**Strain wave gear units for robot joints**

**Who and why**
- Factories that run their own robot arms and rebuild worn joints in their own workshops.
- They need two compact reducers: one driven by a motor shaft, one hollow for cables.

**Ratings**

| | Motor-shaft unit | Hollow unit |
|---|---|---|
| Ratio | 50 to 1 | 100 to 1, within 2% |
| Torque: rated / start-stop / momentary, N m | 39 / 98 / 186 | 67 / 157 / 284 |
| Tilting moment, N m | 140 | 230 |
| Largest diameter × length, mm | 120 × 58 | 125 × 62 |
| Mass, kg | 1.7 | 2.4 |

- Input: 3,000 rpm mean, 5,000 peak.
- Output backlash: 1 arc minute at most.
- Cable passage: at least 26 mm.

**Surroundings**
- Any attitude, housing up to 70 °C, no grease leaks.

**Must fit, motor-shaft unit**
- Motor shaft 14 mm, key to DIN 6885, up to 0.2 mm off centre; the host fixes the shaft fitting axially.
- Motor adapter: 67 mm pilot, 79 × 2 O-ring.
- Robot: 86 mm bore; eight M5 screws, alternating with eight M5 threads, on 96 mm.
- Link: 18 mm bore, six M6 on 36 mm, three 4 mm dowels on 24 mm.

**Must fit, hollow unit**
- 64.5 mm pilots at both ends.
- Robot: twelve M4 on 102 mm. Link: sixteen M4 on 77 mm.
- Input: 38 mm shaft ends, six M2.5 on 33.5 mm.

**Repair**
- Input parts, gears and rubbing seals can be changed without opening the output bearing.

**Volume and cost**
- 2,000 of each a year.
- Factory cost below €350 and €450.

**Our means**
- We machine, grind and cut gears; suppliers offer castings, forgings, sheet work, moulding, sintering, heat treatment and standard parts.

The designer's answer:

**What the joints ask for**

The momentary torques, 186 and 284 N m, size the static joints. The start-stop torques, 98 and 157 N m, size the parts that flex. The input sees little: 186 / 50 = 3.7 N m and 284 / 101 = 2.8 N m. The link hangs on the unit, so the output bearing also takes the full tilting moment.

**1. One gear size, two shells**

Each turn of the oval cam shifts the gears by two teeth, so the ratio sets the tooth count. The motor-shaft unit has 100 teeth in a ring of 102, module 0.6. The hollow unit has 200 in 202, module 0.3. Both come to 60 mm, so both shells share a 61 mm bore and one size of flexible bearing, 45 x 61 x 9. That makes 4,000 bearings of one size a year, which serves the cost aim.

The motor-shaft unit must enter an 86 mm bore. Its shell is a cup, closed inward to a 38 mm boss, and its body stays at 85 mm. The hollow unit's shell, with its 110 mm rim, would not enter.

The hollow unit can't use a cup. Round a 38 mm shaft, a ring of screws would need a boss of about 56 mm, which leaves some 2.5 mm of diaphragm inside the 61 mm bore. Its shell is therefore a hat, with the diaphragm running outward from 61.6 to 88 mm.

**2. Shells that bend but carry torque**

Both barrels are 0.3 mm thick.

- **Cup:** the diaphragm thickens from 0.3 to 0.45 mm at the boss. Start-stop shear there is 98 N m / (2π × 19² × 0.45 mm³) = 96 MPa. At 0.3 mm it would be 144 MPa.
- **Hat:** barrel shear is 157 N m / (2π × 30.65² × 0.3 mm³) = 89 MPa.

Bending comes on top at every half turn of the cam. I estimate 200 MPa in the cup's tooth roots and 190 MPa at the hat's knee, against an endurance of about 280 MPa. With its shear, the knee sees √(190² + 3 × 89²) = 245 MPa. Fatigue tests must settle this.

Both shells are 42CrMo4, machined from hardened and tempered stock. Hardening a finished 0.3 mm wall would warp it.

**3. Teeth and backlash**

The cam lifts the cup's rim by 0.5 mm and the hat's by 0.27 mm. At the lobes the teeth reach 0.6 and 0.32 mm into their rings. At the short axis their tips clear by 0.4 and 0.22 mm. The bent shell is a cone, so the tooth gaps are crowned along their length.

Cams are ground in lift grades of 0.005 mm and picked to suit each measured pair of gears. The price is that the three are a numbered set, and a repairer replaces them as one.

The rings are ductile iron, broached. A broach cuts all the gaps in one pass, which pays at 2,000 a year. In the motor-shaft unit the teeth are cut straight into the cast housing, which saves a separate ring and its joint.

**4. Two ways to centre the cam**

The motor shaft may sit 0.2 mm off centre. A rigid hub would push that into the mesh, so an Oldham coupling joins hub and cam. Both cam and insert have 0.3 mm of room round the hub. The ground flats are 24 mm long with 0.015 mm of play: 2 joints × 2 × 0.015 / 24 / 50 is about 10 arc seconds at the output.

The hollow shaft carries its own cam and has no coupling. The covers' skirts centre the gears instead, with a mean play of 0.02 mm at 110 and 87 mm. I estimate that the mesh stands about 0.03 mm of offset. At the limits of their tolerances, flexspline and outer ring can sit (0.055 + 0.0485) / 2 = 0.05 mm apart in the rear cover, so these bands must be narrowed, or the pieces paired by size, before release. Aluminium covers would be lighter, but from 20 to 70 °C a 110 mm skirt would open by 110 × 11.5e-6 × 50 = 0.06 mm more than the steel inside. The covers are therefore C45, and the mass limit allows it.

Mesh thrust on this shaft is estimated at up to 230 N either way. The rear bearing stands on a solid shoulder, and the front one on a ground shim that leaves 0.03 mm of float.

**5. One row of crossed rollers**

A single crossed row takes tilt, thrust and radial load. A second row of the same section would add about 8 mm and make the motor-shaft unit 60 mm long, over its 58.

| | Motor-shaft unit | Hollow unit |
|---|---|---|
| Rollers | 38 of 5 mm on 61 mm | 44 of 6 mm on 85 mm |
| Worst roller, √2 × 8M / (number × circle) | 680 N | 700 N |
| Contact pressure, about | 1,700 MPa | 1,400 MPa |

The usual static limit for hardened rollers is 4,000 MPa. Of the pieces we make, only those that the rollers run on are 100Cr6, for cost.

The first unit's outer ring is split at the rollers, with two dowels to align the halves. The second has a whole outer ring, loaded through a 9 mm hole that a pinned plug closes.

**6. Torque into the link**

Six M6 screws clamp the cup's boss on a 27 mm circle. Their friction holds about 130 N m, less than 186, so three 4 mm dowels back them up. Alone, these carry 186 / (3 × 0.012) = 5.2 kN each, or 410 MPa of shear, where hardened pins stand about 1,000. In the boss they press on 2.4 mm of hole with 5,200 / (4 × 2.4) = 540 MPa, under the steel's yield of at least 650. The link's own dowels share the same through holes and see the same shear.

In the hollow unit, the host's M4 screws clamp each gear. At 7 kN a screw and friction of 0.1, sixteen on 77 mm hold 430 N m, and twelve on 102 mm about as much. That takes class 12.9, which the buyer must be told: 8.8, at 4 kN, would hold only 250 N m.

**7. Seals and cables**

O-rings close the seams. The motor-shaft unit has no seal round its input, so the motor or its adapter must bring one; the buyer has yet to confirm it. The hollow shaft's 38 mm seals rub at 10 m/s at 5,000 rpm, so they are fluororubber; the slow output seals are nitrile. Cables pass through the 29 mm shaft bore. The units have no wiring of their own.

**Making**

- **Cup housing:** sand cast, turned, drilled, broached; pilots ground true to the teeth.
- **Hat's circular spline:** the same from continuous-cast tube.
- **Bearing rings and loading plug:** turned with stock, drilled, hardened, ground. The plug's raceway is ground last, pinned in its ring.
- **Flexsplines:** bored while the wall is thick, thinned from outside, hobbed, peened.
- **Hollow shaft:** turned, oval milled, skin hardened; cam, journals and seal tracks ground in one holding.
- **Cam plug, insert, hub:** turned and milled; working flats ground.
- **Covers, clamp plate, end ring:** turned and drilled. Each cover's skirt and bearing seat are bored in one chucking.
- **Rub washer, spacer, shim:** laser cut; the shim is ground to grade.
- **Bought:** bearings, rollers, seals, O-rings, circlip, screws, dowels. The lip seals are slim and made to order.

**Assembly, motor-shaft unit**

1. Stand the first outer half and the output ring output side up, and lay the rollers in crosswise.
2. Add the seal half and end ring, tighten four tie screws, press in the seal.
3. Pin and screw the flexspline to the output ring under its clamp plate.
4. Fit this to the housing with sixteen M3 screws.
5. Stack insert, cam with bearing, washer and circlip on the hub; turn it into the flexspline.

**Assembly, hollow unit**

1. Nest the bearing rings, load the rollers, pin the plug, press in the main seal.
2. Screw on the circular spline.
3. Bring flexspline and rear cover to the rear, and fit four screws.
4. Insert the shaft with its bearings, then the shim and front cover.

**Check against the brief**

| Target | Verdict |
|---|---|
| Ratios | Met: 50 to 1; 101 to 1 with the rear held |
| Rated and start-stop torque | To be tested: shell fatigue, bearing life |
| Momentary torque | The screwed and pinned joints summed above hold; shells and tooth skipping to be tested |
| Tilting moment | Met statically at the rollers; stiffness to be tested |
| Input speed | To be tested: heat and seal wear |
| Backlash | To be tested |
| Size | Met: 107 × 52 and 113 × 55.5 mm |
| Mass | Met: 1.5 and 2.1 kg |
| Cable passage | Met: 29 mm |
| Shaft offset | Met: 0.3 mm of room |
| Interfaces | Met as drawn: 14, 67, 86 and 18 mm, with circles of 96, 36 and 24; 64.5 and 38 mm, with 102, 77 and 33.5 |
| 70 °C, any attitude, no leaks | To be tested, with a seal at the motor |
| Repair | Met: input parts, gears and rubbing seals come out with the bearing closed |
| Cost | Not costed: quotes and machining times must be summed against €350 and €450; served by the shared bearing size, iron gear rings, teeth cut straight into the housing and 100Cr6 only at the rollers |

The weak spots are the hat's tight centring, the highly stressed dowels, the matched gear sets and the made-to-order seals.

design.py (build123d, millimetres) builds the pieces and their assembly, and ends with product, the parts list, where each made piece names the folder of its shop programs. Its other words: bodies: what moves as one, the first standing still; joins: how the copies of a body hold; joints: a tree, each at 0 in the pose drawn; flexible: thin and springy; couples: gears, screws, belts and cables; order: each copy with the way it comes from, and how far; show: about six seconds of the product at work; stands: false if it is held, hung or bolted down; mounted: what a wall, door or bench holds; hosted: borne by the machine named in part_of; bends: pressed aside as the other moves; part_of: the larger machine; yearly: how many are made in a year; spec: the ratings, loads, sizes and flows of such a product; turn: leaves its place by turning; tolerances: datums, sizes and fits that matter, by piece. Part 1 of 2:

FILE: design.py
"""Two housed strain wave gear units of frame size 25: a cup unit (50 to 1) and a hollow-shaft hat unit (100 to 1
or 101 to 1 with its rear held, as here).

Each unit's pieces are drawn about its own axis, z, which points to the input side. z = 0 is the input face of the
cup unit's flange, and the bolting face of the hat unit's front cover. Names that end in _Z are levels on that axis.
"""
import math

from build123d import *


# ---- Edges, fits and standard parts
BREAK, CHAMFER, ROOT = 0.3, 0.5, 0.5  # ROOT: the radius of an inside corner
PILOT_FIT, SPIGOT_FIT = 0.02, 0.01  # comes off a pilot; off a ground spigot that centres a gear
PRESS, JOURNAL_FIT = 0.02, 0.008  # is added to a cam for its flexible bearing; to a journal, k5
SEAL_GRIP = 0.2  # a lip seal is this much wider than its bore, and its lip narrower than its shaft
DRILL_POINT, SINK = 140, 0.4  # a countersink is SINK wider than its thread or hole
PITCH = {2.5: 0.45, 3: 0.5, 4: 0.7, 5: 0.8, 6: 1}
CLEAR = {3: 3.4, 4: 4.5, 5: 5.5, 6: 6.6}  # ISO 273
CAP_HEAD = {3: (5.5, 2.5), 6: (10, 5)}  # ISO 4762: head diameter, key
M3_BORE, M3_BORE_DEPTH = 6, 3.2
M3_FLAT_HEAD, M3_FLAT_KEY, M3_SINK = 6.72, 2, 7  # ISO 10642, and a countersink that puts it under the face
DOWEL, DOWEL_L, DOWEL_OVER = 3, 12, 0.008  # m6; in the split outer ring and the loading plug
GLAND = {1: (1.5, 0.75), 1.5: (2, 1.15)}  # O-ring cord: width and depth of its groove
RELIEF_W, RELIEF_DEPTH = 1.1, 0.2  # wheel relief at the root of a V raceway
RACE_GAP = 0.5  # from the rollers' circle to each ring

# ---- Gearing: a hobbed flexspline with involute teeth and a large profile shift, in a broached ring with arc flanks
# thin: comes off each flexspline tooth, which widens the roots that flex.
# crown: the bent shell is a cone, lifted most at its mouth, so the gaps run along an arc of this radius and deepen toward the mouth.
# ring_gap: the width of the ring's gaps at tip, middle and root. They flare toward the tips, which the entering teeth clear by 0.02.
# The flanks have 0.002 of play at the lobes. Cams are ground in grades of 0.005 of lift, picked to suit the measured gears,
# and the three are numbered as a set. All are drawn and cut at their mean sizes
PRESSURE_ANGLE, DEDENDUM, HOB_TIP = 20, 1.25, 0.38  # the last two in modules: depth and root radius of a gap
CUP_GEAR = dict(module=0.6, teeth=100, shift=2.85, thin=0.25, tip=63.4, crown=400, lift=0.5,
                ring_tip=63.2, ring_root=64.8, ring_gap=(1.35, 0.73, 0.43))
HAT_GEAR = dict(module=0.3, teeth=200, shift=4.6, thin=0, tip=62.9, crown=600, lift=0.27,
                ring_tip=62.8, ring_root=63.7, ring_gap=(0.7, 0.37, 0.21))
CROWN_AT = 9  # from the mouth to the crown's top
FLEX_BORE, FLEX_WALL, DIAPHRAGM = 61, 0.3, 0.3
FLEX_OD = FLEX_BORE + 2 * FLEX_WALL
FLEX_FACE, FLEX_RUNOUT, FLEX_KNEE, FLEX_ROOT = 11, 2.5, 2, 1  # tooth length, its taper, corner and root radii
FLEX_ROOM = 66  # clear bore round the flexing barrel

# ---- Flexible bearing 45 x 61 x 9, the same in both units
CAM_D, WAVE_W, WAVE_INSET = 45, 9, 1.5
WAVE_BALLS, WAVE_BALL, WAVE_PITCH, WAVE_GROOVE = 23, 5.5, 53, 0.3
CAGE_W, CAGE_BACK, CAGE_FRONT = 3.6, 4.3, 1.9  # across; behind and ahead of the balls' centres
CAGE_NOTCH = 1  # width and depth; it parts each finger into two prongs
CAM_SEAT, CAM_SHOULDER_D = CAM_D + PRESS, 47.5

# ---- Cup unit: housing
FLANGE_D, FLANGE_Z = 107, -9.5
FLANGE_PCD, FLANGE_HOLES, FLANGE_THREAD, FLANGE_SINK = 96, 8, 5, 6.2  # eight plain holes, and as many threads between them
MOTOR_PILOT_D, MOTOR_PILOT_Z = 67, 3  # h7, takes the motor adapter
MOTOR_GLAND_D, MOTOR_GLAND = 81, (2.5, 1.5)  # for the adapter's O-ring 79 x 2
BODY_PILOT_D, BODY_PILOT_Z = 86, -14.5  # h7, centres the unit in the robot
BODY_D, HOUSING_Z = 85, -27
CUP_TEETH_Z = -9
HOUSING_ORING = (69, 1.5)  # bore, cord

# ---- Cup unit: crossed roller bearing
CUP_RACE_D, CUP_ROLLER, CUP_ROLLERS = 61, 5, 38  # a full set, 0.02 apart
ROLLER_SHORT = 0.2  # a roller is this much shorter than thick
CUP_RACE_Z, SEAL_RING_Z, SEAL_BOSS_Z, OUTPUT_Z = -36, -40.5, -46, -47
SPIGOT, SPIGOT_BORE = 2, 63
SEAL_BOSS_D, OUTPUT_SEAL = 68, (48, 64, 5)  # shaft, bore, width
OUTPUT_SEAL_POCKETS = (8, 57, 1.8, 4)  # moulded in its face: number, circle, width, length
END_RING_D, END_RING_T, END_COLLAR_D, END_COLLAR_Z = 84, 1, 71, -45.5
RING_PCD, RING_SCREWS, RING_SCREW_L = 78.5, 16, 20
TIE_SCREWS, TIE_ANGLE, TIE_SCREW_L = 4, 56.25, 12  # hold the split outer ring together
RING_DOWELS, RING_DOWEL_ANGLE, RING_DOWEL_PROUD = 2, 11.25, 4  # centre and clock its halves on each other
RING_ORING = (71, 1)
OUTPUT_BORE, OUTPUT_FACE_D, OUTPUT_STEP = 18, 46, 0.5  # bore H7
OUTPUT_PCD, OUTPUT_HOLES, OUTPUT_THREAD, OUTPUT_THREAD_DEPTH = 36, 6, 6, 10
BOSS_PCD, BOSS_ANGLE, BOSS_SCREW_L = 27, 30, 16
# The three dowel holes, H7, go right through: the flexspline is pinned in their inner ends, the robot's link in their outer 10 mm.
# On either face the dowels alone bear the momentary torque, at 410 MPa; the screws' friction adds 130 N m inside and 175 outside.
DOWEL_PCD, DOWELS, BOSS_DOWEL, BOSS_DOWEL_L = 24, 3, 4, 8
OUTPUT_BACK_Z, OUTPUT_LAND_Z = -30.5, -40

# ---- Cup unit: flexspline and wave generator
CUP_FLEX_Z = 2.5
BOSS_D, BOSS_T = 38, 3
DIAPHRAGM_ROOT, DIAPHRAGM_TAPER_D = 0.45, 48  # it thickens from this diameter toward the boss
CUP_FLOOR_Z = OUTPUT_BACK_Z + BOSS_T
CLAMP_D, CLAMP_T, CLAMP_EDGE, CLAMP_SPIGOT = BOSS_D, 3, 1, 7.5
CLAMP_ORING, CLAMP_GLAND_Z = (15.5, 1.5), OUTPUT_BACK_Z - 3  # seals the output bore
CUP_CAM_Z = CUP_FLEX_Z - WAVE_INSET
HUB_D, HUB_Z, HUB_BORE, KEY_W, KEY_TO = 26, 5, 14, 5, 9.3  # bore H7, keyway to DIN 6885
WASHER_D, WASHER_T, WASHER_BORE = 48, 0.8, 26.2
CLIP_GROOVE_D, CLIP_GROOVE_W, CLIP_T = 24.9, 1.3, 1.2  # DIN 471
CLIP_B, CLIP_LUG, CLIP_LUG_W, CLIP_GAP, CLIP_HOLE, CLIP_ANGLE = 3.1, 5, 5, 7.5, 2, -47
END_PLAY = 0.2  # lets the coupling slide
CLIP_Z = CUP_CAM_Z + WASHER_T + END_PLAY
FLOAT_BORE = 26.6  # cam and insert float on the hub
TENON_D, TENON_W, TENON_H, TENON_FIT = 40, 32, 2.5, 0.015  # Oldham coupling with ground flats
INSERT_D, INSERT_WEB, SLOT_DEPTH, HUB_HEAD = 52, 2, 2.4, 3
CAM_BACK_Z = CUP_CAM_Z - WAVE_W - 1.2
WEB_Z = CAM_BACK_Z - TENON_H
HUB_HEAD_Z = WEB_Z - INSERT_WEB

# ---- Hat unit: covers and circular spline
HAT_PILOT_D, HAT_PILOT_Z = 64.5, 4
COVER_D, COVER_SKIRT_Z = 90, -7.5
SPLINE_D, SPLINE_Z, INNER_RING_Z = 87, -5, -15.5
INNER_PCD, INNER_HOLES, INNER_THREAD, INNER_THREAD_DEPTH = 77, 16, 4, 7  # size 25 output pattern
INNER_ANGLE = 180 / INNER_HOLES
COVER_SCREWS, COVER_SCREW_L = 4, 8
SPLINE_SCREW_ANGLE, HAT_SCREW_L = 45, 12
SPLINE_ORING = (68, 1)
REAR_D, REAR_SKIRT_Z, REAR_Z = 113, -32, -40
REAR_PILOT_Z, REAR_SCREW_ANGLE = -44.5, 75
SHAFT_SEAL = (38, 44, 3)
SEAL_STOP_D, BEARING_BOSS_D, BEARING_STOP_D = 41.5, 56, 48.5

# ---- Hat unit: crossed roller bearing and flexspline
OUTER_D, OUTER_RING_Z, OUTER_CHAMFER = 110, -16.5, 0.8
OUTER_PCD, OUTER_HOLES = 102, 12  # size 25 mounting pattern, for M4
MAIN_SEAL, MAIN_SEAL_SINK = (84, 94, 5), 0.2
MAIN_SEAL_POCKETS, MAIN_SEAL_ANGLE = (12, 89, 1, 2.5), 10
HAT_RACE_D, HAT_RACE_Z, HAT_ROLLER, HAT_ROLLERS = 85, -27.8, 6, 44
PLUG_D, PLUG_ANGLE, PLUG_SINK = 9, 135, 0.5
PLUG_ORING, PLUG_GLAND_AT, PLUG_LEAD_IN = (7.5, 1), 4.5, 10  # seals the loading hole
HAT_FLEX_Z, RIM_Z, RIM_T, RIM_BORE, DIAPHRAGM_GAP = -6.5, -33.7, 3.3, 88, 1.5
RIM_BACK_Z = RIM_Z - RIM_T
RIM_ORING = (90.5, 1.5)

# ---- Hat unit: hollow shaft
SHAFT_D, SHAFT_BORE, SHAFT_L = SHAFT_SEAL[0], 29, 55.5  # ends h7
SHAFT_PCD, SHAFT_HOLES, SHAFT_THREAD, SHAFT_THREAD_DEPTH, SHAFT_ANGLE = 33.5, 6, 2.5, 5, 35
SUPPORT_D, SUPPORT_OD, SUPPORT_W, SUPPORT_BALL, SUPPORT_BALLS = 40, 52, 7, 3, 28  # bearing 6808 C3
FRONT_SUPPORT_Z, REAR_SUPPORT_Z = -7.5, -39  # their rear faces
JOURNAL_D, SHAFT_SHOULDER_D, RETAINER_D, RETAINER_T = SUPPORT_D + JOURNAL_FIT, 43, 52, 1
# The mesh thrusts the shaft with up to 230 N: rearward, onto the rear cover's shoulder, as it drives, and forward, onto a shim
# in the front cover, as it brakes. Shims are ground in grades of 0.02, and one is picked that leaves the shaft this float.
SHIM_BORE, SHIM_D, SHIM_T, SHAFT_FLOAT = 48, 51.5, 0.8, 0.03
HAT_CAM_Z = HAT_FLEX_Z - WAVE_INSET
SPACER_BORE, SPACER_D, SPACER_T = 40.4, 46.5, FRONT_SUPPORT_Z - HAT_CAM_Z
SHAFT_END_Z = HAT_PILOT_Z - SHAFT_L

# ---- Where the two units stand
CUP_AT, CUP_SPIN = (0, 0, FLANGE_D / 2), 11
HAT_AT, HAT_LEAN, HAT_SPIN = (89, 63, 91.5), 51.5, -23


# ---- Half sections of the turned pieces. A corner is (diameter, level), with its chamfer or, if negative, its radius.
def vee(race_d, level, roller, side):
    """The corners of a 90 degree raceway with its wheel relief, from the front; side is 1 in an outer ring, -1 in an inner."""
    half = roller / math.sqrt(2)
    land, neck, floor = (race_d + 2 * side * depth for depth in (RACE_GAP, half - RELIEF_W / 2, half + RELIEF_DEPTH))
    front = [(land, half - RACE_GAP), (neck, RELIEF_W / 2), (floor, RELIEF_W / 2)]
    return [(d, level + z) for d, z in front] + [(d, level - z) for d, z in reversed(front)]


def neck(d, bore, oring, level):
    """The corners of an O-ring's groove in a spigot of diameter d that goes into that bore; level is its rear wall."""
    width, depth = GLAND[oring[1]]
    return [(d, level + width), (bore - 2 * depth, level + width), (bore - 2 * depth, level), (d, level)]


CUP_RING_BORE, CUP_RING_LAND = CUP_RACE_D + 2 * RACE_GAP, CUP_RACE_D - 2 * RACE_GAP
HAT_RING_BORE, HAT_RING_LAND = HAT_RACE_D + 2 * RACE_GAP, HAT_RACE_D - 2 * RACE_GAP
CUP_RACE_ROOT, CUP_FLANK = CUP_RACE_D + CUP_ROLLER * math.sqrt(2), CUP_ROLLER / math.sqrt(2) - RACE_GAP
SPIGOT_D = FLEX_ROOM - SPIGOT_FIT

HOUSING = [
    (CUP_GEAR["ring_tip"], MOTOR_PILOT_Z), (MOTOR_PILOT_D, MOTOR_PILOT_Z, BREAK), (MOTOR_PILOT_D, 0, -BREAK),
    (FLANGE_D, 0, CHAMFER), (FLANGE_D, FLANGE_Z, CHAMFER), (BODY_PILOT_D, FLANGE_Z, -BREAK), (BODY_PILOT_D, BODY_PILOT_Z + CHAMFER),
    (BODY_D, BODY_PILOT_Z), (BODY_D, HOUSING_Z, BREAK), (FLEX_ROOM, HOUSING_Z, CHAMFER), (FLEX_ROOM, CUP_TEETH_Z - 1),
    (CUP_GEAR["ring_tip"], CUP_TEETH_Z)]
CUP_OUTER_RING = [
    (SPIGOT_BORE, HOUSING_Z + SPIGOT, BREAK), (SPIGOT_D, HOUSING_Z + SPIGOT, BREAK), (SPIGOT_D, HOUSING_Z, -ROOT),
    (BODY_D, HOUSING_Z, BREAK), (BODY_D, CUP_RACE_Z, BREAK), (CUP_RACE_ROOT, CUP_RACE_Z), (CUP_RING_BORE, CUP_RACE_Z + CUP_FLANK),
    (CUP_RING_BORE, OUTPUT_BACK_Z), (SPIGOT_BORE, OUTPUT_BACK_Z + CHAMFER)]
CUP_SEAL_RING = [
    (CUP_RACE_ROOT, CUP_RACE_Z), (BODY_D, CUP_RACE_Z, BREAK), (BODY_D, SEAL_RING_Z, CHAMFER), (SEAL_BOSS_D, SEAL_RING_Z, -ROOT),
    (SEAL_BOSS_D, SEAL_BOSS_Z, BREAK), (OUTPUT_SEAL[1], SEAL_BOSS_Z, BREAK), (OUTPUT_SEAL[1], SEAL_BOSS_Z + OUTPUT_SEAL[2]),
    (CUP_RING_BORE, SEAL_BOSS_Z + OUTPUT_SEAL[2]), (CUP_RING_BORE, CUP_RACE_Z - CUP_FLANK)]
END_RING_Z, END_RING_BORE = SEAL_RING_Z - END_RING_T, SEAL_BOSS_D + 0.2
END_RING = [
    (END_RING_BORE, SEAL_RING_Z, CHAMFER), (END_RING_D, SEAL_RING_Z), (END_RING_D, END_RING_Z, 0.2), (END_COLLAR_D, END_RING_Z, -ROOT),
    (END_COLLAR_D, END_COLLAR_Z, BREAK), (END_RING_BORE, END_COLLAR_Z)]
OUTPUT_RING = [
    (OUTPUT_BORE, OUTPUT_BACK_Z, BREAK), (CUP_RING_LAND, OUTPUT_BACK_Z, CHAMFER), *vee(CUP_RACE_D, CUP_RACE_Z, CUP_ROLLER, -1),
    (CUP_RING_LAND, OUTPUT_LAND_Z, BREAK), (OUTPUT_SEAL[0], OUTPUT_LAND_Z, -ROOT), (OUTPUT_SEAL[0], OUTPUT_Z + OUTPUT_STEP, CHAMFER),
    (OUTPUT_FACE_D, OUTPUT_Z + OUTPUT_STEP), (OUTPUT_FACE_D, OUTPUT_Z), (OUTPUT_BORE, OUTPUT_Z, BREAK)]
CUP_FLEXSPLINE = [
    (FLEX_BORE, CUP_FLEX_Z, 0.2), (CUP_GEAR["tip"], CUP_FLEX_Z, BREAK), (CUP_GEAR["tip"], CUP_FLEX_Z - FLEX_FACE),
    (FLEX_OD, CUP_FLEX_Z - FLEX_FACE - FLEX_RUNOUT, -FLEX_KNEE), (FLEX_OD, CUP_FLOOR_Z - DIAPHRAGM, -FLEX_KNEE - FLEX_WALL),
    (DIAPHRAGM_TAPER_D, CUP_FLOOR_Z - DIAPHRAGM), (BOSS_D, CUP_FLOOR_Z - DIAPHRAGM_ROOT, -FLEX_ROOT), (BOSS_D, OUTPUT_BACK_Z, BREAK), (OUTPUT_BORE, OUTPUT_BACK_Z, BREAK),
    (OUTPUT_BORE, CUP_FLOOR_Z, CHAMFER), (FLEX_BORE, CUP_FLOOR_Z, -FLEX_KNEE)]
CLAMP_PLATE = [
    (0, CUP_FLOOR_Z + CLAMP_T), (CLAMP_D, CUP_FLOOR_Z + CLAMP_T, BREAK), (CLAMP_D, CUP_FLOOR_Z, -CLAMP_EDGE), (OUTPUT_BORE - PILOT_FIT, CUP_FLOOR_Z),
    *neck(OUTPUT_BORE - PILOT_FIT, OUTPUT_BORE, CLAMP_ORING, CLAMP_GLAND_Z), (OUTPUT_BORE - PILOT_FIT, CUP_FLOOR_Z - CLAMP_SPIGOT, CHAMFER), (0, CUP_FLOOR_Z - CLAMP_SPIGOT)]
CAM_PLUG = [
    (FLOAT_BORE, CUP_CAM_Z, BREAK), (CAM_SHOULDER_D, CUP_CAM_Z), (CAM_SHOULDER_D, CAM_BACK_Z, BREAK), (TENON_D, CAM_BACK_Z),
    (TENON_D, WEB_Z, BREAK), (FLOAT_BORE, WEB_Z, BREAK)]
OLDHAM_INSERT = [
    (FLOAT_BORE, WEB_Z + SLOT_DEPTH), (INSERT_D, WEB_Z + SLOT_DEPTH, BREAK), (INSERT_D, HUB_HEAD_Z - SLOT_DEPTH, BREAK), (FLOAT_BORE, HUB_HEAD_Z - SLOT_DEPTH)]
INPUT_HUB = [
    (HUB_BORE, HUB_Z, BREAK), (HUB_D, HUB_Z, BREAK), (HUB_D, CLIP_Z + CLIP_GROOVE_W), (CLIP_GROOVE_D, CLIP_Z + CLIP_GROOVE_W),
    (CLIP_GROOVE_D, CLIP_Z), (HUB_D, CLIP_Z), (HUB_D, HUB_HEAD_Z), (TENON_D, HUB_HEAD_Z, BREAK), (TENON_D, HUB_HEAD_Z - HUB_HEAD, BREAK),
    (HUB_BORE, HUB_HEAD_Z - HUB_HEAD, BREAK)]

FRONT_SEAL_Z, FRONT_STOP_Z = HAT_PILOT_Z - SHAFT_SEAL[2], FRONT_SUPPORT_Z + SUPPORT_W
SHIM_SEAT_Z = FRONT_STOP_Z + SHAFT_FLOAT + SHIM_T
FRONT_COVER = [
    (SHAFT_SEAL[1], HAT_PILOT_Z, BREAK), (HAT_PILOT_D, HAT_PILOT_Z, CHAMFER), (HAT_PILOT_D, 0, -BREAK), (COVER_D, 0, CHAMFER),
    (COVER_D, COVER_SKIRT_Z, 0.2), (SPLINE_D, COVER_SKIRT_Z, BREAK), (SPLINE_D, SPLINE_Z), (BEARING_BOSS_D, SPLINE_Z),
    (BEARING_BOSS_D, FRONT_SUPPORT_Z, BREAK), (SUPPORT_OD, FRONT_SUPPORT_Z, BREAK), (SUPPORT_OD, SHIM_SEAT_Z),
    (SEAL_STOP_D, SHIM_SEAT_Z), (SEAL_STOP_D, FRONT_SEAL_Z), (SHAFT_SEAL[1], FRONT_SEAL_Z)]
CIRCULAR_SPLINE = [
    (HAT_GEAR["ring_tip"], SPLINE_Z), (SPLINE_D - PILOT_FIT, SPLINE_Z, CHAMFER), (SPLINE_D - PILOT_FIT, INNER_RING_Z, BREAK), (SPIGOT_D, INNER_RING_Z),
    (SPIGOT_D, INNER_RING_Z - SPIGOT, BREAK), (HAT_GEAR["ring_tip"], INNER_RING_Z - SPIGOT, BREAK)]
HAT_INNER_RING = [
    (FLEX_ROOM, INNER_RING_Z, CHAMFER), (HAT_RING_LAND, INNER_RING_Z, CHAMFER), *vee(HAT_RACE_D, HAT_RACE_Z, HAT_ROLLER, -1),
    (HAT_RING_LAND, RIM_Z + DIAPHRAGM_GAP, BREAK), (FLEX_ROOM, RIM_Z + DIAPHRAGM_GAP, 1)]
MAIN_SEAL_Z = OUTER_RING_Z - MAIN_SEAL_SINK - MAIN_SEAL[2]
HAT_OUTER_RING = [
    (MAIN_SEAL[1], OUTER_RING_Z, BREAK), (OUTER_D - PILOT_FIT, OUTER_RING_Z, OUTER_CHAMFER), (OUTER_D - PILOT_FIT, RIM_Z, BREAK), (HAT_RING_BORE, RIM_Z, (RIM_BORE - HAT_RING_BORE) / 2),
    *reversed(vee(HAT_RACE_D, HAT_RACE_Z, HAT_ROLLER, 1)), (HAT_RING_BORE, MAIN_SEAL_Z), (MAIN_SEAL[1], MAIN_SEAL_Z, -ROOT)]
HAT_FLEXSPLINE = [
    (FLEX_BORE, HAT_FLEX_Z, 0.2), (HAT_GEAR["tip"], HAT_FLEX_Z, 0.2), (HAT_GEAR["tip"], HAT_FLEX_Z - FLEX_FACE),
    (FLEX_OD, HAT_FLEX_Z - FLEX_FACE - FLEX_RUNOUT, -FLEX_KNEE), (FLEX_OD, RIM_Z, -FLEX_KNEE), (OUTER_D - PILOT_FIT, RIM_Z, BREAK),
    (OUTER_D - PILOT_FIT, RIM_BACK_Z, CHAMFER), (RIM_BORE, RIM_BACK_Z, BREAK), (RIM_BORE, RIM_Z - DIAPHRAGM, -FLEX_ROOT),
    (FLEX_BORE, RIM_Z - DIAPHRAGM, -FLEX_KNEE - FLEX_WALL)]
REAR_SEAL_Z, REAR_RELIEF_Z, REAR_BOSS_Z = REAR_PILOT_Z + SHAFT_SEAL[2], REAR_SUPPORT_Z - 1, REAR_SUPPORT_Z + SUPPORT_W
REAR_COVER = [
    (SUPPORT_OD, REAR_BOSS_Z, BREAK), (BEARING_BOSS_D, REAR_BOSS_Z, CHAMFER), (BEARING_BOSS_D, RIM_BACK_Z), (OUTER_D, RIM_BACK_Z),
    (OUTER_D, REAR_SKIRT_Z, CHAMFER), (REAR_D, REAR_SKIRT_Z, BREAK), (REAR_D, REAR_Z, CHAMFER), (HAT_PILOT_D, REAR_Z),
    (HAT_PILOT_D, REAR_PILOT_Z, CHAMFER), (SHAFT_SEAL[1], REAR_PILOT_Z, BREAK), (SHAFT_SEAL[1], REAR_SEAL_Z), (SEAL_STOP_D, REAR_SEAL_Z),
    (SEAL_STOP_D, REAR_RELIEF_Z), (BEARING_STOP_D, REAR_RELIEF_Z), (BEARING_STOP_D, REAR_SUPPORT_Z), (SUPPORT_OD, REAR_SUPPORT_Z)]
HAT_CAM_BACK_Z = HAT_CAM_Z - WAVE_W
RETAINER_Z = HAT_CAM_BACK_Z - 0.5
HOLLOW_SHAFT = [
    (SHAFT_BORE, HAT_PILOT_Z, BREAK), (SHAFT_D, HAT_PILOT_Z, BREAK), (SHAFT_D, FRONT_STOP_Z), (JOURNAL_D, FRONT_STOP_Z, CHAMFER),
    (JOURNAL_D, HAT_CAM_Z), (CAM_SHOULDER_D, HAT_CAM_Z),
    (CAM_SHOULDER_D, RETAINER_Z), (RETAINER_D, RETAINER_Z), (RETAINER_D, RETAINER_Z - RETAINER_T), (SHAFT_SHOULDER_D, RETAINER_Z - RETAINER_T, -ROOT),
    (SHAFT_SHOULDER_D, REAR_BOSS_Z), (JOURNAL_D, REAR_BOSS_Z), (JOURNAL_D, REAR_SUPPORT_Z, CHAMFER), (SHAFT_D, REAR_SUPPORT_Z),
    (SHAFT_D, SHAFT_END_Z, BREAK), (SHAFT_BORE, SHAFT_END_Z, BREAK)]
PLUG_L = (OUTER_D - HAT_RING_BORE) / 2 - PLUG_SINK
LOADING_PLUG = [(0, PLUG_L), (PLUG_D - PILOT_FIT, PLUG_L, BREAK), *neck(PLUG_D - PILOT_FIT, PLUG_D, PLUG_ORING, PLUG_GLAND_AT), (PLUG_D - PILOT_FIT, 0), (0, 0)]
PLUG_DOWEL_AT = (OUTER_PCD - HAT_RING_BORE) / 2


# ---- Sketches and features that several pieces share
def outline(corners):
    """A half section as (radius, level, bend) points; bend is the radius of the arc that leads to the point, + if it turns left."""
    spots, points = [Vector(d / 2, z) for d, z, *_ in corners], []
    for k, (here, (_, _, *edge)) in enumerate(zip(spots, corners)):
        back, ahead = (spots[k - 1] - here).normalized(), (spots[(k + 1) % len(spots)] - here).normalized()
        if not edge:
            points.append((here.X, here.Y, 0))
            continue
        radius = max(-edge[0], 0)
        leg = radius / math.tan(math.radians(back.get_angle(ahead) / 2)) if radius else edge[0]
        start, end = here + back * leg, here + ahead * leg
        points += [(start.X, start.Y, 0), (end.X, end.Y, math.copysign(radius, ahead.cross(back).Z))]
    return points


def section(corners):
    """That half section as a sketch in the XZ plane."""
    points = outline(corners)
    with BuildSketch(Plane.XZ) as half:
        with BuildLine():
            for start, (*end, bend) in zip(points[-1:] + points, points):
                if bend:
                    RadiusArc(start[:2], tuple(end), -bend)
                elif math.dist(start[:2], end) > 1e-6:
                    Line(start[:2], tuple(end))
        make_face()
    return half.sketch


def polar(radius, degrees):
    return radius * math.cos(math.radians(degrees)), radius * math.sin(math.radians(degrees))


def bolt_circle(pcd, count, start=0):
    return [polar(pcd / 2, start + 360 * k / count) for k in range(count)]


def on_face(level, spots, way=1):
    """Places for holes in the face at that level; way is -1 on a face that looks to the rear."""
    return [Location((x, y, level), (0 if way > 0 else 180, 0, 0)) for x, y in spots]


def drill_point(d):
    return d / 2 / math.tan(math.radians(DRILL_POINT / 2))


def tap_drill_depth(thread, depth):
    return depth + 2 * PITCH[thread]


def blind_thread(thread, depth):
    """The room of a countersunk, tapped blind hole below z = 0."""
    core, drilled = thread - PITCH[thread], tap_drill_depth(thread, depth)
    with BuildPart() as hole:
        revolve(section([(0, 0), (thread + SINK, 0), (thread, -SINK / 2), (thread, -depth), (core, -depth), (core, -drilled), (0, -drilled - drill_point(core))]), Axis.Z)
    return hole.part


def gland(oring, level, way=1):
    """The section of an O-ring's groove in the face at that level."""
    middle, (width, depth) = sum(oring), GLAND[oring[1]]
    return section([(middle - width, level), (middle + width, level), (middle + width, level - way * depth), (middle - width, level - way * depth)])


def tooth_half_angle(gear, radius):
    """Half the angle, in degrees, that a flexspline's involute tooth takes up at that radius."""
    alpha, pitch_d = math.radians(PRESSURE_ANGLE), gear["module"] * gear["teeth"]
    thickness = gear["module"] * (math.pi / 2 + 2 * gear["shift"] * math.tan(alpha)) - gear["thin"]
    there = math.acos(pitch_d / 2 * math.cos(alpha) / radius)
    return math.degrees(thickness / pitch_d + math.tan(alpha) - alpha - math.tan(there) + there)


def flex_gap(gear):
    """What the hob takes out between two teeth, about the x axis: rounded at its root and crowned along z, with the crown's top at z = 0."""
    root = gear["module"] * (gear["teeth"] / 2 - DEDENDUM + gear["shift"])
    radii = (root, gear["tip"] / 2, gear["tip"] - root)
    flank = [polar(r, 180 / gear["teeth"] - tooth_half_angle(gear, r)) for r in radii]
    other = [(x, -y) for x, y in flank]
    crown = Axis((root - gear["crown"], 0, 0), (0, 1, 0))
    ahead, behind = (math.degrees((length + 1) / gear["crown"]) for length in (CROWN_AT, FLEX_FACE + FLEX_RUNOUT - CROWN_AT))
    with BuildPart() as gap:
        with BuildSketch(mode=Mode.PRIVATE) as form:
            with BuildLine():
                ThreePointArc(flank)
                ThreePointArc(other)
                Line(flank[0], other[0])
                Line(flank[-1], other[-1])
            make_face()
            fillet(form.vertices().group_by(Axis.X)[0], HOB_TIP * gear["module"])
        revolve(form.sketch.rotate(crown, -ahead), crown, ahead + behind)
    return gap.part


def ring_flanks(gear):
    """Three points on each flank of a circular spline, all the way round, with a gap on the x axis."""
    teeth, tip, root = gear["teeth"] + 2, gear["ring_tip"], gear["ring_root"]
    flank = [(d / 2, math.degrees(width / d)) for d, width in zip((tip, (tip + root) / 2, root), gear["ring_gap"])]
    return [[polar(r, 360 * k / teeth + side * half) for r, half in flank[::-side]] for k in range(teeth) for side in (-1, 1)]


def gear_sketch(flanks, level):
    """A circular spline's toothed outline, with a gap on the y axis, where the cam's lobes lie."""
    with BuildSketch(Plane.XY.offset(level).rotated((0, 0, 90))) as outline:
        with BuildLine():
            arcs = [Edge.make_three_point_arc(*flank) for flank in flanks]
            lands = [Edge.make_line(a[-1], b[0]) for a, b in zip(flanks, flanks[1:] + flanks[:1])]
            add(arcs + lands)
        make_face()
    return outline.sketch


def oval(d, gear):
    """Half axes along x and y of a circle of that diameter, bent by the cam."""
    return d / 2 - gear["lift"], d / 2 + gear["lift"]


def cam_waste(gear, level):
    """What is cut off a round blank to leave the oval cam."""
    with BuildSketch(Plane.XY.offset(level)) as waste:
        Circle(CAM_SHOULDER_D / 2 + 1)
        Ellipse(*oval(CAM_SEAT, gear), mode=Mode.SUBTRACT)
    return waste.sketch


def cam_lead_in(gear, level):
    """What the chamfer takes off the cam's front edge."""
    with BuildPart() as rim:
        with BuildSketch(Plane.XY.offset(level)):
            Circle(CAM_SHOULDER_D / 2 + 1)
        extrude(amount=-BREAK)
        with BuildSketch(Plane.XY.offset(level)):
            Ellipse(*oval(CAM_SEAT - 2 * BREAK, gear))
        with BuildSketch(Plane.XY.offset(level - 2 * BREAK)):
            Ellipse(*oval(CAM_SEAT + 2 * BREAK, gear))
        loft(mode=Mode.SUBTRACT)
    return rim.part


FLANGE_PLAIN = bolt_circle(FLANGE_PCD, FLANGE_HOLES)
FLANGE_TAPPED = bolt_circle(FLANGE_PCD, FLANGE_HOLES, 180 / FLANGE_HOLES)
RING_SPOTS, TIE_SPOTS = bolt_circle(RING_PCD, RING_SCREWS), bolt_circle(RING_PCD, TIE_SCREWS, TIE_ANGLE)
OUTPUT_SPOTS, BOSS_SPOTS = bolt_circle(OUTPUT_PCD, OUTPUT_HOLES), bolt_circle(BOSS_PCD, OUTPUT_HOLES, BOSS_ANGLE)
DOWEL_SPOTS, RING_DOWEL_SPOTS = bolt_circle(DOWEL_PCD, DOWELS), bolt_circle(RING_PCD, RING_DOWELS, RING_DOWEL_ANGLE)
INNER_SPOTS, OUTER_SPOTS = bolt_circle(INNER_PCD, INNER_HOLES, INNER_ANGLE), bolt_circle(OUTER_PCD, OUTER_HOLES)
COVER_SPOTS, SPLINE_SPOTS = bolt_circle(INNER_PCD, COVER_SCREWS), bolt_circle(INNER_PCD, COVER_SCREWS, SPLINE_SCREW_ANGLE)
REAR_SPOTS, SHAFT_SPOTS = bolt_circle(OUTER_PCD, COVER_SCREWS, REAR_SCREW_ANGLE), bolt_circle(SHAFT_PCD, SHAFT_HOLES, SHAFT_ANGLE)
PLUG_DOWEL_SPOT = polar(OUTER_PCD / 2, PLUG_ANGLE)
RING_THREAD_DEPTH, SPLINE_THREAD_DEPTH, REAR_THREAD_DEPTH, PLUG_DOWEL_DEPTH = 7, 6, 8, 13.5


# ---- The cup unit's pieces
def make_cup_housing():
    """Flanged housing, in one piece with the circular spline."""
    with BuildPart() as housing:
        revolve(section(HOUSING), Axis.Z)
        with BuildSketch():
            Circle((MOTOR_GLAND_D + MOTOR_GLAND[0]) / 2)
            Circle((MOTOR_GLAND_D - MOTOR_GLAND[0]) / 2, mode=Mode.SUBTRACT)
        extrude(amount=-MOTOR_GLAND[1], mode=Mode.SUBTRACT)
        revolve(gland(HOUSING_ORING, HOUSING_Z, -1), Axis.Z, mode=Mode.SUBTRACT)
        for level, way in ((0, 1), (FLANGE_Z, -1)):
            with Locations(on_face(level, FLANGE_PLAIN, way)):
                CounterSinkHole(CLEAR[FLANGE_THREAD] / 2, FLANGE_SINK / 2, -FLANGE_Z, 90)
            with Locations(on_face(level, FLANGE_TAPPED, way)):
                CounterSinkHole(FLANGE_THREAD / 2, (FLANGE_THREAD + SINK) / 2, -FLANGE_Z, 90)
        with Locations(on_face(HOUSING_Z, RING_SPOTS, -1)):
            add(blind_thread(3, RING_THREAD_DEPTH), mode=Mode.SUBTRACT)
        extrude(gear_sketch(ring_flanks(CUP_GEAR), MOTOR_PILOT_Z), HOUSING_Z, dir=(0, 0, 1), mode=Mode.SUBTRACT)
    return housing.part


def make_cup_outer_ring():
    """The half of the split outer ring that is spigoted into the housing."""
    with BuildPart() as ring:
        revolve(section(CUP_OUTER_RING), Axis.Z)
        revolve(gland(RING_ORING, CUP_RACE_Z, -1), Axis.Z, mode=Mode.SUBTRACT)
        with Locations(RING_SPOTS):
            Hole(CLEAR[3] / 2)
        with Locations(on_face(CUP_RACE_Z, TIE_SPOTS, -1)):
            CounterSinkHole(3 / 2, (3 + SINK) / 2, counter_sink_angle=90)
        with Locations(on_face(CUP_RACE_Z, RING_DOWEL_SPOTS, -1)):
            CounterSinkHole(DOWEL / 2, (DOWEL + SINK) / 2, counter_sink_angle=90)
    return ring.part


def make_cup_seal_ring():
    """The other half of the outer ring, with the seat of the output seal."""
    with BuildPart() as ring:
        revolve(section(CUP_SEAL_RING), Axis.Z)
        with Locations(on_face(CUP_RACE_Z, RING_SPOTS + TIE_SPOTS)):
            Hole(CLEAR[3] / 2)
        with Locations(on_face(CUP_RACE_Z, RING_DOWEL_SPOTS)):
            CounterSinkHole(DOWEL / 2, (DOWEL + SINK) / 2, counter_sink_angle=90)
    return ring.part


def make_end_ring():
    with BuildPart() as ring:
        revolve(section(END_RING), Axis.Z)
        with Locations(on_face(SEAL_RING_Z, RING_SPOTS + TIE_SPOTS)):
            Hole(CLEAR[3] / 2)
    return ring.part


def make_output_ring():
    """Inner ring of the crossed roller bearing, and the output flange."""
    with BuildPart() as ring:
        revolve(section(OUTPUT_RING), Axis.Z)
        with Locations(on_face(OUTPUT_Z, OUTPUT_SPOTS, -1)):
            add(blind_thread(OUTPUT_THREAD, OUTPUT_THREAD_DEPTH), mode=Mode.SUBTRACT)
        with Locations(on_face(OUTPUT_Z, BOSS_SPOTS, -1)):
            CounterSinkHole(OUTPUT_THREAD / 2, (OUTPUT_THREAD + SINK) / 2, counter_sink_angle=90)
        with Locations(on_face(OUTPUT_Z, DOWEL_SPOTS, -1)):
            CounterSinkHole(BOSS_DOWEL / 2, (BOSS_DOWEL + SINK) / 2, counter_sink_angle=90)
    return ring.part


def gap_places(gear, mouth):
    """The places of a flexspline's gaps, which leave a tooth on the y axis."""
    return [Location((0, 0, mouth - CROWN_AT), (0, 0, 90 + 360 * (k + 0.5) / gear["teeth"])) for k in range(gear["teeth"])]


def make_cup_flexspline():
    # Fitted, it is sprung oval and into mesh. It is drawn round, as made, with the wave generator reaching into its wall
    gap = flex_gap(CUP_GEAR)
    with BuildPart() as cup:
        revolve(section(CUP_FLEXSPLINE), Axis.Z)
        with Locations(on_face(CUP_FLOOR_Z, BOSS_SPOTS)):
            Hole(CLEAR[6] / 2)
        with Locations(on_face(OUTPUT_BACK_Z, DOWEL_SPOTS, -1)):
            CounterSinkHole(BOSS_DOWEL / 2, (BOSS_DOWEL + SINK) / 2, counter_sink_angle=90)
        with Locations(gap_places(CUP_GEAR, CUP_FLEX_Z)):
            add(gap, mode=Mode.SUBTRACT)
    return cup.part


def make_clamp_plate():
    """Spreads the screws' load on the boss. Its spigot centres the flexspline and shuts the grease in."""
    with BuildPart() as plate:
        revolve(section(CLAMP_PLATE), Axis.Z)
        with Locations(on_face(CUP_FLOOR_Z, BOSS_SPOTS)):
            Hole(CLEAR[6] / 2)
    return plate.part


def tenon_waste(level, angle):
    with BuildSketch(Plane.XY.offset(level)) as waste:
        Circle(TENON_D / 2 + 1)
        Rectangle(2 * TENON_D, TENON_W - TENON_FIT, rotation=angle, mode=Mode.SUBTRACT)
    return waste.sketch


def make_cam_plug():
    with BuildPart() as plug:
        revolve(section(CAM_PLUG), Axis.Z)
        extrude(cam_waste(CUP_GEAR, CUP_CAM_Z), -WAVE_W, mode=Mode.SUBTRACT)
        add(cam_lead_in(CUP_GEAR, CUP_CAM_Z), mode=Mode.SUBTRACT)
        extrude(tenon_waste(CAM_BACK_Z, 0), -TENON_H, mode=Mode.SUBTRACT)
    return plug.part


def make_oldham_insert():
    """A disc with two crossed slots: one takes the cam plug's tenon, the other the hub's head."""
    with BuildPart() as insert:
        revolve(section(OLDHAM_INSERT), Axis.Z)
        for level, angle, way in ((WEB_Z, 0, 1), (HUB_HEAD_Z, 90, -1)):
            with BuildSketch(Plane.XY.offset(level)):
                Rectangle(2 * INSERT_D, TENON_W, rotation=angle)
            extrude(amount=way * SLOT_DEPTH, mode=Mode.SUBTRACT)
    return insert.part


def make_input_hub():
    with BuildPart() as hub:
        revolve(section(INPUT_HUB), Axis.Z)
        extrude(tenon_waste(HUB_HEAD_Z, 90), -HUB_HEAD, mode=Mode.SUBTRACT)
        with BuildSketch(Plane.XY.offset(HUB_Z)):
            Rectangle(KEY_TO, KEY_W, align=(Align.MIN, Align.CENTER))
        extrude(amount=HUB_HEAD_Z - HUB_HEAD - HUB_Z, mode=Mode.SUBTRACT)
    return hub.part


def make_rub_washer():
    with BuildPart() as washer:
        with BuildSketch():
            Circle(WASHER_D / 2)
            Circle(WASHER_BORE / 2, mode=Mode.SUBTRACT)
        extrude(amount=WASHER_T)
    return washer.part


# ---- The hat unit's pieces
def make_front_cover():
    with BuildPart() as cover:
        revolve(section(FRONT_COVER), Axis.Z)
        revolve(gland(SPLINE_ORING, SPLINE_Z, -1), Axis.Z, mode=Mode.SUBTRACT)
        with Locations(INNER_SPOTS):
            CounterSinkHole(CLEAR[INNER_THREAD] / 2, (CLEAR[INNER_THREAD] + SINK) / 2, counter_sink_angle=90)
        with Locations(COVER_SPOTS):
            CounterBoreHole(CLEAR[3] / 2, M3_BORE / 2, M3_BORE_DEPTH)
            CounterSinkHole(M3_BORE / 2, (M3_BORE + SINK) / 2, M3_BORE_DEPTH, 90)
    return cover.part


def make_circular_spline():
    with BuildPart() as spline:
        revolve(section(CIRCULAR_SPLINE), Axis.Z)
        revolve(gland(SPLINE_ORING, INNER_RING_Z, -1), Axis.Z, mode=Mode.SUBTRACT)
        with Locations(on_face(SPLINE_Z, INNER_SPOTS)):
            Hole(CLEAR[INNER_THREAD] / 2)
        with Locations(on_face(SPLINE_Z, SPLINE_SPOTS)):
            CounterBoreHole(CLEAR[3] / 2, M3_BORE / 2, M3_BORE_DEPTH)
        with Locations(on_face(SPLINE_Z, COVER_SPOTS)):
            CounterSinkHole(3 / 2, (3 + SINK) / 2, counter_sink_angle=90)
        extrude(gear_sketch(ring_flanks(HAT_GEAR), SPLINE_Z), INNER_RING_Z, dir=(0, 0, 1), mode=Mode.SUBTRACT)
    return spline.part


def make_hat_inner_ring():
    with BuildPart() as ring:
        revolve(section(HAT_INNER_RING), Axis.Z)
        with Locations(on_face(INNER_RING_Z, INNER_SPOTS)):
            add(blind_thread(INNER_THREAD, INNER_THREAD_DEPTH), mode=Mode.SUBTRACT)
        with Locations(on_face(INNER_RING_Z, SPLINE_SPOTS)):
            add(blind_thread(3, SPLINE_THREAD_DEPTH), mode=Mode.SUBTRACT)
    return ring.part


def make_hat_outer_ring():
    with BuildPart() as ring:
        revolve(section(HAT_OUTER_RING), Axis.Z)
        with Locations(on_face(OUTER_RING_Z, OUTER_SPOTS)):
            CounterSinkHole(CLEAR[4] / 2, (CLEAR[4] + SINK) / 2, counter_sink_angle=90)
        with Locations(on_face(RIM_Z, REAR_SPOTS, -1)):
            add(blind_thread(3, REAR_THREAD_DEPTH), mode=Mode.SUBTRACT)
        with Locations(Plane((*polar(OUTER_D / 2, PLUG_ANGLE), HAT_RACE_Z), z_dir=(*polar(1, PLUG_ANGLE), 0))):  # the rollers go in here
            CounterSinkHole(PLUG_D / 2, PLUG_LEAD_IN / 2, OUTER_D / 4, 90)
        with Locations(on_face(RIM_Z, [PLUG_DOWEL_SPOT], -1)):
            add(dowel_hole(), mode=Mode.SUBTRACT)
    return ring.part


def dowel_hole():
    with BuildPart() as hole:
        revolve(section([(0, 0), (DOWEL, 0), (DOWEL, -PLUG_DOWEL_DEPTH), (0, -PLUG_DOWEL_DEPTH - drill_point(DOWEL))]), Axis.Z)
    return hole.part


def make_loading_plug():
    """Shuts the rollers' loading hole. Its end at z = 0 carries its share of the raceway, curved about the ring's axis and flush with it."""
    with BuildPart() as plug:
        revolve(section(LOADING_PLUG), Axis.Z)
        with BuildSketch(Plane.XZ):
            flanks = [(z, (d - HAT_RING_BORE) / 2) for d, z in vee(HAT_RACE_D, 0, HAT_ROLLER, 1)]
            Polygon((flanks[0][0] + 1, -1), *flanks[1:-1], (flanks[-1][0] - 1, -1), align=None)
        revolve(axis=Axis((0, 0, -HAT_RING_BORE / 2), (1, 0, 0)), mode=Mode.SUBTRACT)
        with Locations(Location((0, 0, PLUG_DOWEL_AT), (0, 90, 0))):
            Hole(DOWEL / 2)
    return plug.part


def make_hat_flexspline():
    # Fitted, it is sprung oval and into mesh. It is drawn round, as made, with the wave generator reaching into its wall
    gap = flex_gap(HAT_GEAR)
    with BuildPart() as hat:
        revolve(section(HAT_FLEXSPLINE), Axis.Z)
        revolve(gland(RIM_ORING, RIM_Z), Axis.Z, mode=Mode.SUBTRACT)
        with Locations(on_face(RIM_Z, OUTER_SPOTS)):
            Hole(CLEAR[4] / 2)
        with Locations(on_face(RIM_Z, REAR_SPOTS)):
            Hole(CLEAR[3] / 2)
        with Locations(gap_places(HAT_GEAR, HAT_FLEX_Z)):
            add(gap, mode=Mode.SUBTRACT)
    return hat.part


def make_rear_cover():
    with BuildPart() as cover:
        revolve(section(REAR_COVER), Axis.Z)
        revolve(gland(RIM_ORING, RIM_BACK_Z), Axis.Z, mode=Mode.SUBTRACT)
        with Locations(on_face(REAR_Z, OUTER_SPOTS, -1)):
            Hole(CLEAR[4] / 2)
        with Locations(on_face(REAR_Z, REAR_SPOTS, -1)):
            CounterSinkHole(CLEAR[3] / 2, M3_SINK / 2, counter_sink_angle=90)  # this face is bolted to the robot
    return cover.part


def make_hollow_shaft():
    """Input shaft, in one piece with the oval cam and the shoulder that keeps the ball cage in."""
    with BuildPart() as shaft:
        revolve(section(HOLLOW_SHAFT), Axis.Z)
        extrude(cam_waste(HAT_GEAR, HAT_CAM_Z), -WAVE_W, mode=Mode.SUBTRACT)
        add(cam_lead_in(HAT_GEAR, HAT_CAM_Z), mode=Mode.SUBTRACT)
        with Locations(on_face(HAT_PILOT_Z, SHAFT_SPOTS) + on_face(SHAFT_END_Z, SHAFT_SPOTS, -1)):
            add(blind_thread(SHAFT_THREAD, SHAFT_THREAD_DEPTH), mode=Mode.SUBTRACT)
    return shaft.part


def make_spacer_ring():
    """Lies between the front support bearing and the cam, and keeps the flexible bearing on when the gear is driven back."""
    with BuildPart() as ring:
        with BuildSketch():
            Circle(SPACER_D / 2)
            Circle(SPACER_BORE / 2, mode=Mode.SUBTRACT)
        extrude(amount=SPACER_T)
    return ring.part


def make_bearing_shim():
    """Lies between the front cover and its bearing's outer ring, and sets the shaft's float."""
    with BuildPart() as shim:
        with BuildSketch():
            Circle(SHIM_D / 2)
            Circle(SHIM_BORE / 2, mode=Mode.SUBTRACT)
        extrude(amount=SHIM_T)
    return shim.part


# ---- Bought parts
def make_wave_ring(gear, seat, side):
    """The outer (1) or inner (-1) ring of the flexible bearing, oval as it sits on the cam, with its middle at z = 0."""
    lip, half = WAVE_PITCH + side * (WAVE_BALL - 2 * WAVE_GROOVE), WAVE_W / 2
    with BuildPart() as ring:
        revolve(section([(lip, -half), (seat, -half, 0.2), (seat, half, 0.2), (lip, half)]), Axis.Z)
        Torus(WAVE_PITCH / 2, WAVE_BALL / 2 + 0.03, mode=Mode.SUBTRACT)
        scale(by=(*(2 * half_axis / seat for half_axis in oval(seat, gear)), 1), about=(0, 0, 0))
    return ring.part


def ball_spots(gear):
    a, b = oval(WAVE_PITCH, gear)
    return [(a * x, b * y) for x, y in bolt_circle(2, WAVE_BALLS, 90)]


def make_wave_cage(gear):
    """A ring behind the balls, with a finger between each two."""
    with BuildPart() as cage:
        with BuildSketch(Plane.XY.offset(-CAGE_BACK)):
            Ellipse(*oval(WAVE_PITCH + CAGE_W, gear))
            Ellipse(*oval(WAVE_PITCH - CAGE_W, gear), mode=Mode.SUBTRACT)
        extrude(amount=CAGE_BACK + CAGE_FRONT)
        with Locations(ball_spots(gear)):
            Sphere(WAVE_BALL / 2 + 0.03, mode=Mode.SUBTRACT)
        with BuildSketch(Plane.XY.offset(CAGE_FRONT)):
            with PolarLocations(WAVE_PITCH / 2, WAVE_BALLS, 90 + 180 / WAVE_BALLS):
                Rectangle(2 * CAGE_W, CAGE_NOTCH)
        extrude(amount=-CAGE_NOTCH, mode=Mode.SUBTRACT)
    return cage.part


def make_wave_ball():
    with BuildPart() as ball:
        Sphere(WAVE_BALL / 2)
    return ball.part


def make_support_ring(side):
    """The outer (1) or inner (-1) ring of a support bearing."""
    pitch = (SUPPORT_D + SUPPORT_OD) / 2
    seat, lip = pitch + side * (SUPPORT_OD - pitch), pitch + side * 0.6 * SUPPORT_BALL
    with BuildPart() as ring:
        revolve(section([(lip, 0), (seat, 0, BREAK), (seat, SUPPORT_W, BREAK), (lip, SUPPORT_W)]), Axis.Z)
        with Locations((0, 0, SUPPORT_W / 2)):
            Torus(pitch / 2, 0.51 * SUPPORT_BALL, mode=Mode.SUBTRACT)
    return ring.part


def make_support_balls():
    pitch = (SUPPORT_D + SUPPORT_OD) / 2
    with BuildPart() as balls:
        with BuildSketch(Plane.XZ):  # the cage
            with Locations((pitch / 2, SUPPORT_W / 2 + 0.2 * SUPPORT_BALL)):
                Rectangle(0.35 * SUPPORT_BALL, 0.8 * SUPPORT_BALL)
        revolve(axis=Axis.Z)
        with Locations(on_face(SUPPORT_W / 2, bolt_circle(pitch, SUPPORT_BALLS))):
            Sphere(SUPPORT_BALL / 2)
    return balls.part

def make_lip_seal(shaft, bore, width, pockets=None):
    """Rotary shaft seal: the air side lies on z = 0, the sprung lip faces the grease."""
    mouth, room = shaft - SEAL_GRIP, bore - shaft + 2 * SEAL_GRIP
    case = [(0.4, 0), (0.45, 0.06), (0.6, 0.06), (0.65, 0), (0.95, 0), (1, 0.06), (1, 0.88), (1 - (2 * CHAMFER + SEAL_GRIP) / room, 1), (0.76, 1), (0.72, 0.95), (0.72, 0.28)]
    lip = [(0.3, 0.28), (0.25, 0.42), (0.3, 0.56), (0.4, 0.6), (0.4, 0.85), (0.3, 0.95), (0.23, 0.95), (0, 0.72), (0.16, 0.3), (0.16, 0)]
    with BuildPart() as seal:
        revolve(section([(mouth + a * room, b * width) for a, b in case] + [(mouth + 2 * a * width, b * width) for a, b in lip]), Axis.Z)
        if pockets:
            count, circle, across, length = pockets
            with BuildSketch():
                with PolarLocations(circle / 2, count):
                    Rectangle(across, length)
            extrude(amount=0.12 * width, mode=Mode.SUBTRACT)
    return seal.part


def make_oring(bore, cord):
    with BuildPart() as ring:
        Torus((bore + cord) / 2, cord / 2)
    return ring.part


def make_roller(d):
    with BuildPart() as roller:
        Cylinder(d / 2, d - ROLLER_SHORT)
        chamfer(roller.edges().filter_by(GeomType.CIRCLE), BREAK)
    return roller.part


def make_dowel(d, length):
    with BuildPart() as dowel:
        revolve(section([(0, 0), (d + DOWEL_OVER, 0, BREAK), (d + DOWEL_OVER, length, BREAK), (0, length)]), Axis.Z)
    return dowel.part


def make_cap_screw(thread, length):
    head, key = CAP_HEAD[thread]
    with BuildPart() as screw:
        revolve(section([(0, thread), (head, thread, thread / 10), (head, 0), (thread, 0), (thread, -length, 0.6 * PITCH[thread]), (0, -length)]), Axis.Z)
        with BuildSketch(Plane.XY.offset(thread)):
            RegularPolygon(key / 2, 6, major_radius=False)
        extrude(amount=-0.55 * thread, mode=Mode.SUBTRACT)
    return screw.part


def make_rear_screw():
    with BuildPart() as screw:
        revolve(section([(0, 0), (M3_FLAT_HEAD, 0), (3, (3 - M3_FLAT_HEAD) / 2), (3, -HAT_SCREW_L, 0.6 * PITCH[3]), (0, -HAT_SCREW_L)]), Axis.Z)
        with BuildSketch():
            RegularPolygon(M3_FLAT_KEY / 2, 6, major_radius=False)
        extrude(amount=-1.1, mode=Mode.SUBTRACT)
    return screw.part


def make_circlip():
    """As it sits in its groove, with the gap on the x axis."""
    inner = CLIP_GROOVE_D / 2
    lug_angle = math.degrees(math.asin((CLIP_GAP + CLIP_LUG_W) / 2 / (inner + CLIP_LUG / 2)))
    with BuildPart() as clip:
        with BuildSketch() as flat:
            with Locations((-0.2 * CLIP_B, 0)):
                Circle(inner + 0.8 * CLIP_B)  # off centre: the ring thins toward its lugs
            with PolarLocations(inner + CLIP_LUG / 2 - 0.5, 2, -lug_angle, 4 * lug_angle):
                RectangleRounded(CLIP_LUG + 1, CLIP_LUG_W, 1)
            Circle(inner, mode=Mode.SUBTRACT)
            Rectangle(HUB_D, CLIP_GAP, align=(Align.MIN, Align.CENTER), mode=Mode.SUBTRACT)
            with PolarLocations(inner + CLIP_LUG - CLIP_HOLE, 2, -lug_angle, 4 * lug_angle):
                Circle(CLIP_HOLE / 2, mode=Mode.SUBTRACT)
        extrude(amount=CLIP_T)
    return clip.part


# ---- Places
CUP = Pos(CUP_AT) * Rot(X=90) * Rot(Z=CUP_SPIN)
HAT = Pos(HAT_AT) * Rot(X=HAT_LEAN) * Rot(Z=HAT_SPIN)
FLIP = Rot(X=180)
CUP_ROLLER_ANGLES = [360 * k / CUP_ROLLERS for k in range(CUP_ROLLERS)]
HAT_ROLLER_TURNS = sorted((360 * k / HAT_ROLLERS - 180 for k in range(HAT_ROLLERS)), key=lambda turn: -abs(turn))  # from the loading hole, farthest first


def roller_place(race_d, level, count, angle):
    """Each roller leans the other way than its neighbours."""
    return Rot(Z=angle) * Pos(race_d / 2, 0, level) * Rot(Y=45 if round(angle * count / 360) % 2 else -45)


def oring_place(oring, level, way=1):
    """On the floor of its groove; the mating face squeezes what stands proud."""
    return Pos(Z=level + way * (oring[1] / 2 - GLAND[oring[1]][1]))


if __name__ == "__main__":
    ball, cup_roller, hat_roller = make_wave_ball(), make_roller(CUP_ROLLER), make_roller(HAT_ROLLER)
    ring_screw, tie_screw, boss_screw = make_cap_screw(3, RING_SCREW_L), make_cap_screw(3, TIE_SCREW_L), make_cap_screw(6, BOSS_SCREW_L)
    cover_screw, hat_screw = make_cap_screw(3, COVER_SCREW_L), make_cap_screw(3, HAT_SCREW_L)
    boss_dowel, ring_dowel = make_dowel(BOSS_DOWEL, BOSS_DOWEL_L), make_dowel(DOWEL, DOWEL_L)
    support_outer, support_inner, support_balls = make_support_ring(1), make_support_ring(-1), make_support_balls()
    shaft_seal, spline_oring, rim_oring = make_lip_seal(*SHAFT_SEAL), make_oring(*SPLINE_ORING), make_oring(*RIM_ORING)
    cup_wave, hat_wave = CUP * Pos(Z=CUP_CAM_Z - WAVE_W / 2), HAT * Pos(Z=HAT_CAM_Z - WAVE_W / 2)
    rear_screw, plug_place = make_rear_screw(), HAT * Rot(Z=PLUG_ANGLE) * Pos(HAT_RING_BORE / 2, 0, HAT_RACE_Z) * Rot(Y=90)
    supports = [HAT * Pos(Z=level) for level in (FRONT_SUPPORT_Z, REAR_SUPPORT_Z)]
    assembly = Compound(children=[
        CUP * make_cup_housing(),  # Cup housing-1
        CUP * make_cup_outer_ring(),  # Cup outer ring-1
        CUP * make_cup_seal_ring(),  # Cup seal ring-1
        *[CUP * place * ring_dowel for place in on_face(CUP_RACE_Z - RING_DOWEL_PROUD, RING_DOWEL_SPOTS)],  # Ring dowel
        CUP * make_end_ring(),  # End ring-1
        CUP * make_output_ring(),  # Output ring-1
        *[CUP * roller_place(CUP_RACE_D, CUP_RACE_Z, CUP_ROLLERS, angle) * cup_roller for angle in CUP_ROLLER_ANGLES],  # Cup roller
        CUP * oring_place(HOUSING_ORING, HOUSING_Z, -1) * make_oring(*HOUSING_ORING),  # Housing O-ring-1
        CUP * oring_place(RING_ORING, CUP_RACE_Z, -1) * make_oring(*RING_ORING),  # Bearing O-ring-1
        CUP * Pos(Z=SEAL_BOSS_Z) * make_lip_seal(*OUTPUT_SEAL, OUTPUT_SEAL_POCKETS),  # Output seal-1
        *[CUP * place * ring_screw for place in on_face(END_RING_Z, RING_SPOTS, -1)],  # Ring screw
        *[CUP * place * tie_screw for place in on_face(END_RING_Z, TIE_SPOTS, -1)],  # Tie screw
        CUP * make_cup_flexspline(),  # Cup flexspline-1
        CUP * make_clamp_plate(),  # Clamp plate-1
        CUP * Pos(Z=CLAMP_GLAND_Z + GLAND[CLAMP_ORING[1]][0] / 2) * make_oring(*CLAMP_ORING),  # Spigot O-ring-1
        *[CUP * place * boss_screw for place in on_face(CUP_FLOOR_Z + CLAMP_T, BOSS_SPOTS)],  # Boss screw
        *[CUP * place * boss_dowel for place in on_face(CUP_FLOOR_Z - 0.1, DOWEL_SPOTS, -1)],  # Boss dowel
        CUP * Rot(Z=180) * make_input_hub(),  # Input hub-1
        CUP * make_oldham_insert(),  # Oldham insert-1
        CUP * make_cam_plug(),  # Cam plug-1
        cup_wave * make_wave_ring(CUP_GEAR, CAM_D, -1),  # Cup wave inner ring-1
        cup_wave * make_wave_ring(CUP_GEAR, FLEX_BORE, 1),  # Cup wave outer ring-1
        cup_wave * make_wave_cage(CUP_GEAR),  # Cup wave cage-1
        *[cup_wave * Pos(spot) * ball for spot in ball_spots(CUP_GEAR)],  # Cup wave ball
        CUP * Pos(Z=CUP_CAM_Z) * make_rub_washer(),  # Rub washer-1
        CUP * Pos(Z=CLIP_Z + 0.05) * Rot(Z=CLIP_ANGLE) * make_circlip(),  # Circlip-1
        HAT * make_rear_cover(),  # Rear cover-1
        HAT * make_hat_flexspline(),  # Hat flexspline-1
        HAT * make_hat_outer_ring(),  # Hat outer ring-1
        plug_place * make_loading_plug(),  # Loading plug-1
        plug_place * Pos(Z=PLUG_GLAND_AT + GLAND[PLUG_ORING[1]][0] / 2) * make_oring(*PLUG_ORING),  # Plug O-ring-1
        HAT * Pos(*PLUG_DOWEL_SPOT, RIM_Z + 0.1) * make_dowel(DOWEL, DOWEL_L),  # Plug dowel-1
        *[HAT * Rot(Z=PLUG_ANGLE) * roller_place(HAT_RACE_D, HAT_RACE_Z, HAT_ROLLERS, turn) * hat_roller for turn in HAT_ROLLER_TURNS],  # Hat roller
        HAT * make_hat_inner_ring(),  # Hat inner ring-1
        HAT * Pos(Z=OUTER_RING_Z - MAIN_SEAL_SINK) * Rot(Z=MAIN_SEAL_ANGLE) * FLIP * make_lip_seal(*MAIN_SEAL, MAIN_SEAL_POCKETS),  # Main seal-1
        HAT * make_circular_spline(),  # Circular spline-1
        HAT * make_front_cover(),  # Front cover-1
        HAT * oring_place(SPLINE_ORING, INNER_RING_Z, -1) * spline_oring,  # Spline O-ring-1
        HAT * oring_place(SPLINE_ORING, SPLINE_Z, -1) * spline_oring,  # Spline O-ring-2
        HAT * oring_place(RIM_ORING, RIM_Z) * rim_oring,  # Rim O-ring-1
        HAT * oring_place(RIM_ORING, RIM_BACK_Z) * rim_oring,  # Rim O-ring-2
        *[HAT * place * cover_screw for place in on_face(-M3_BORE_DEPTH, COVER_SPOTS)],  # Cover screw
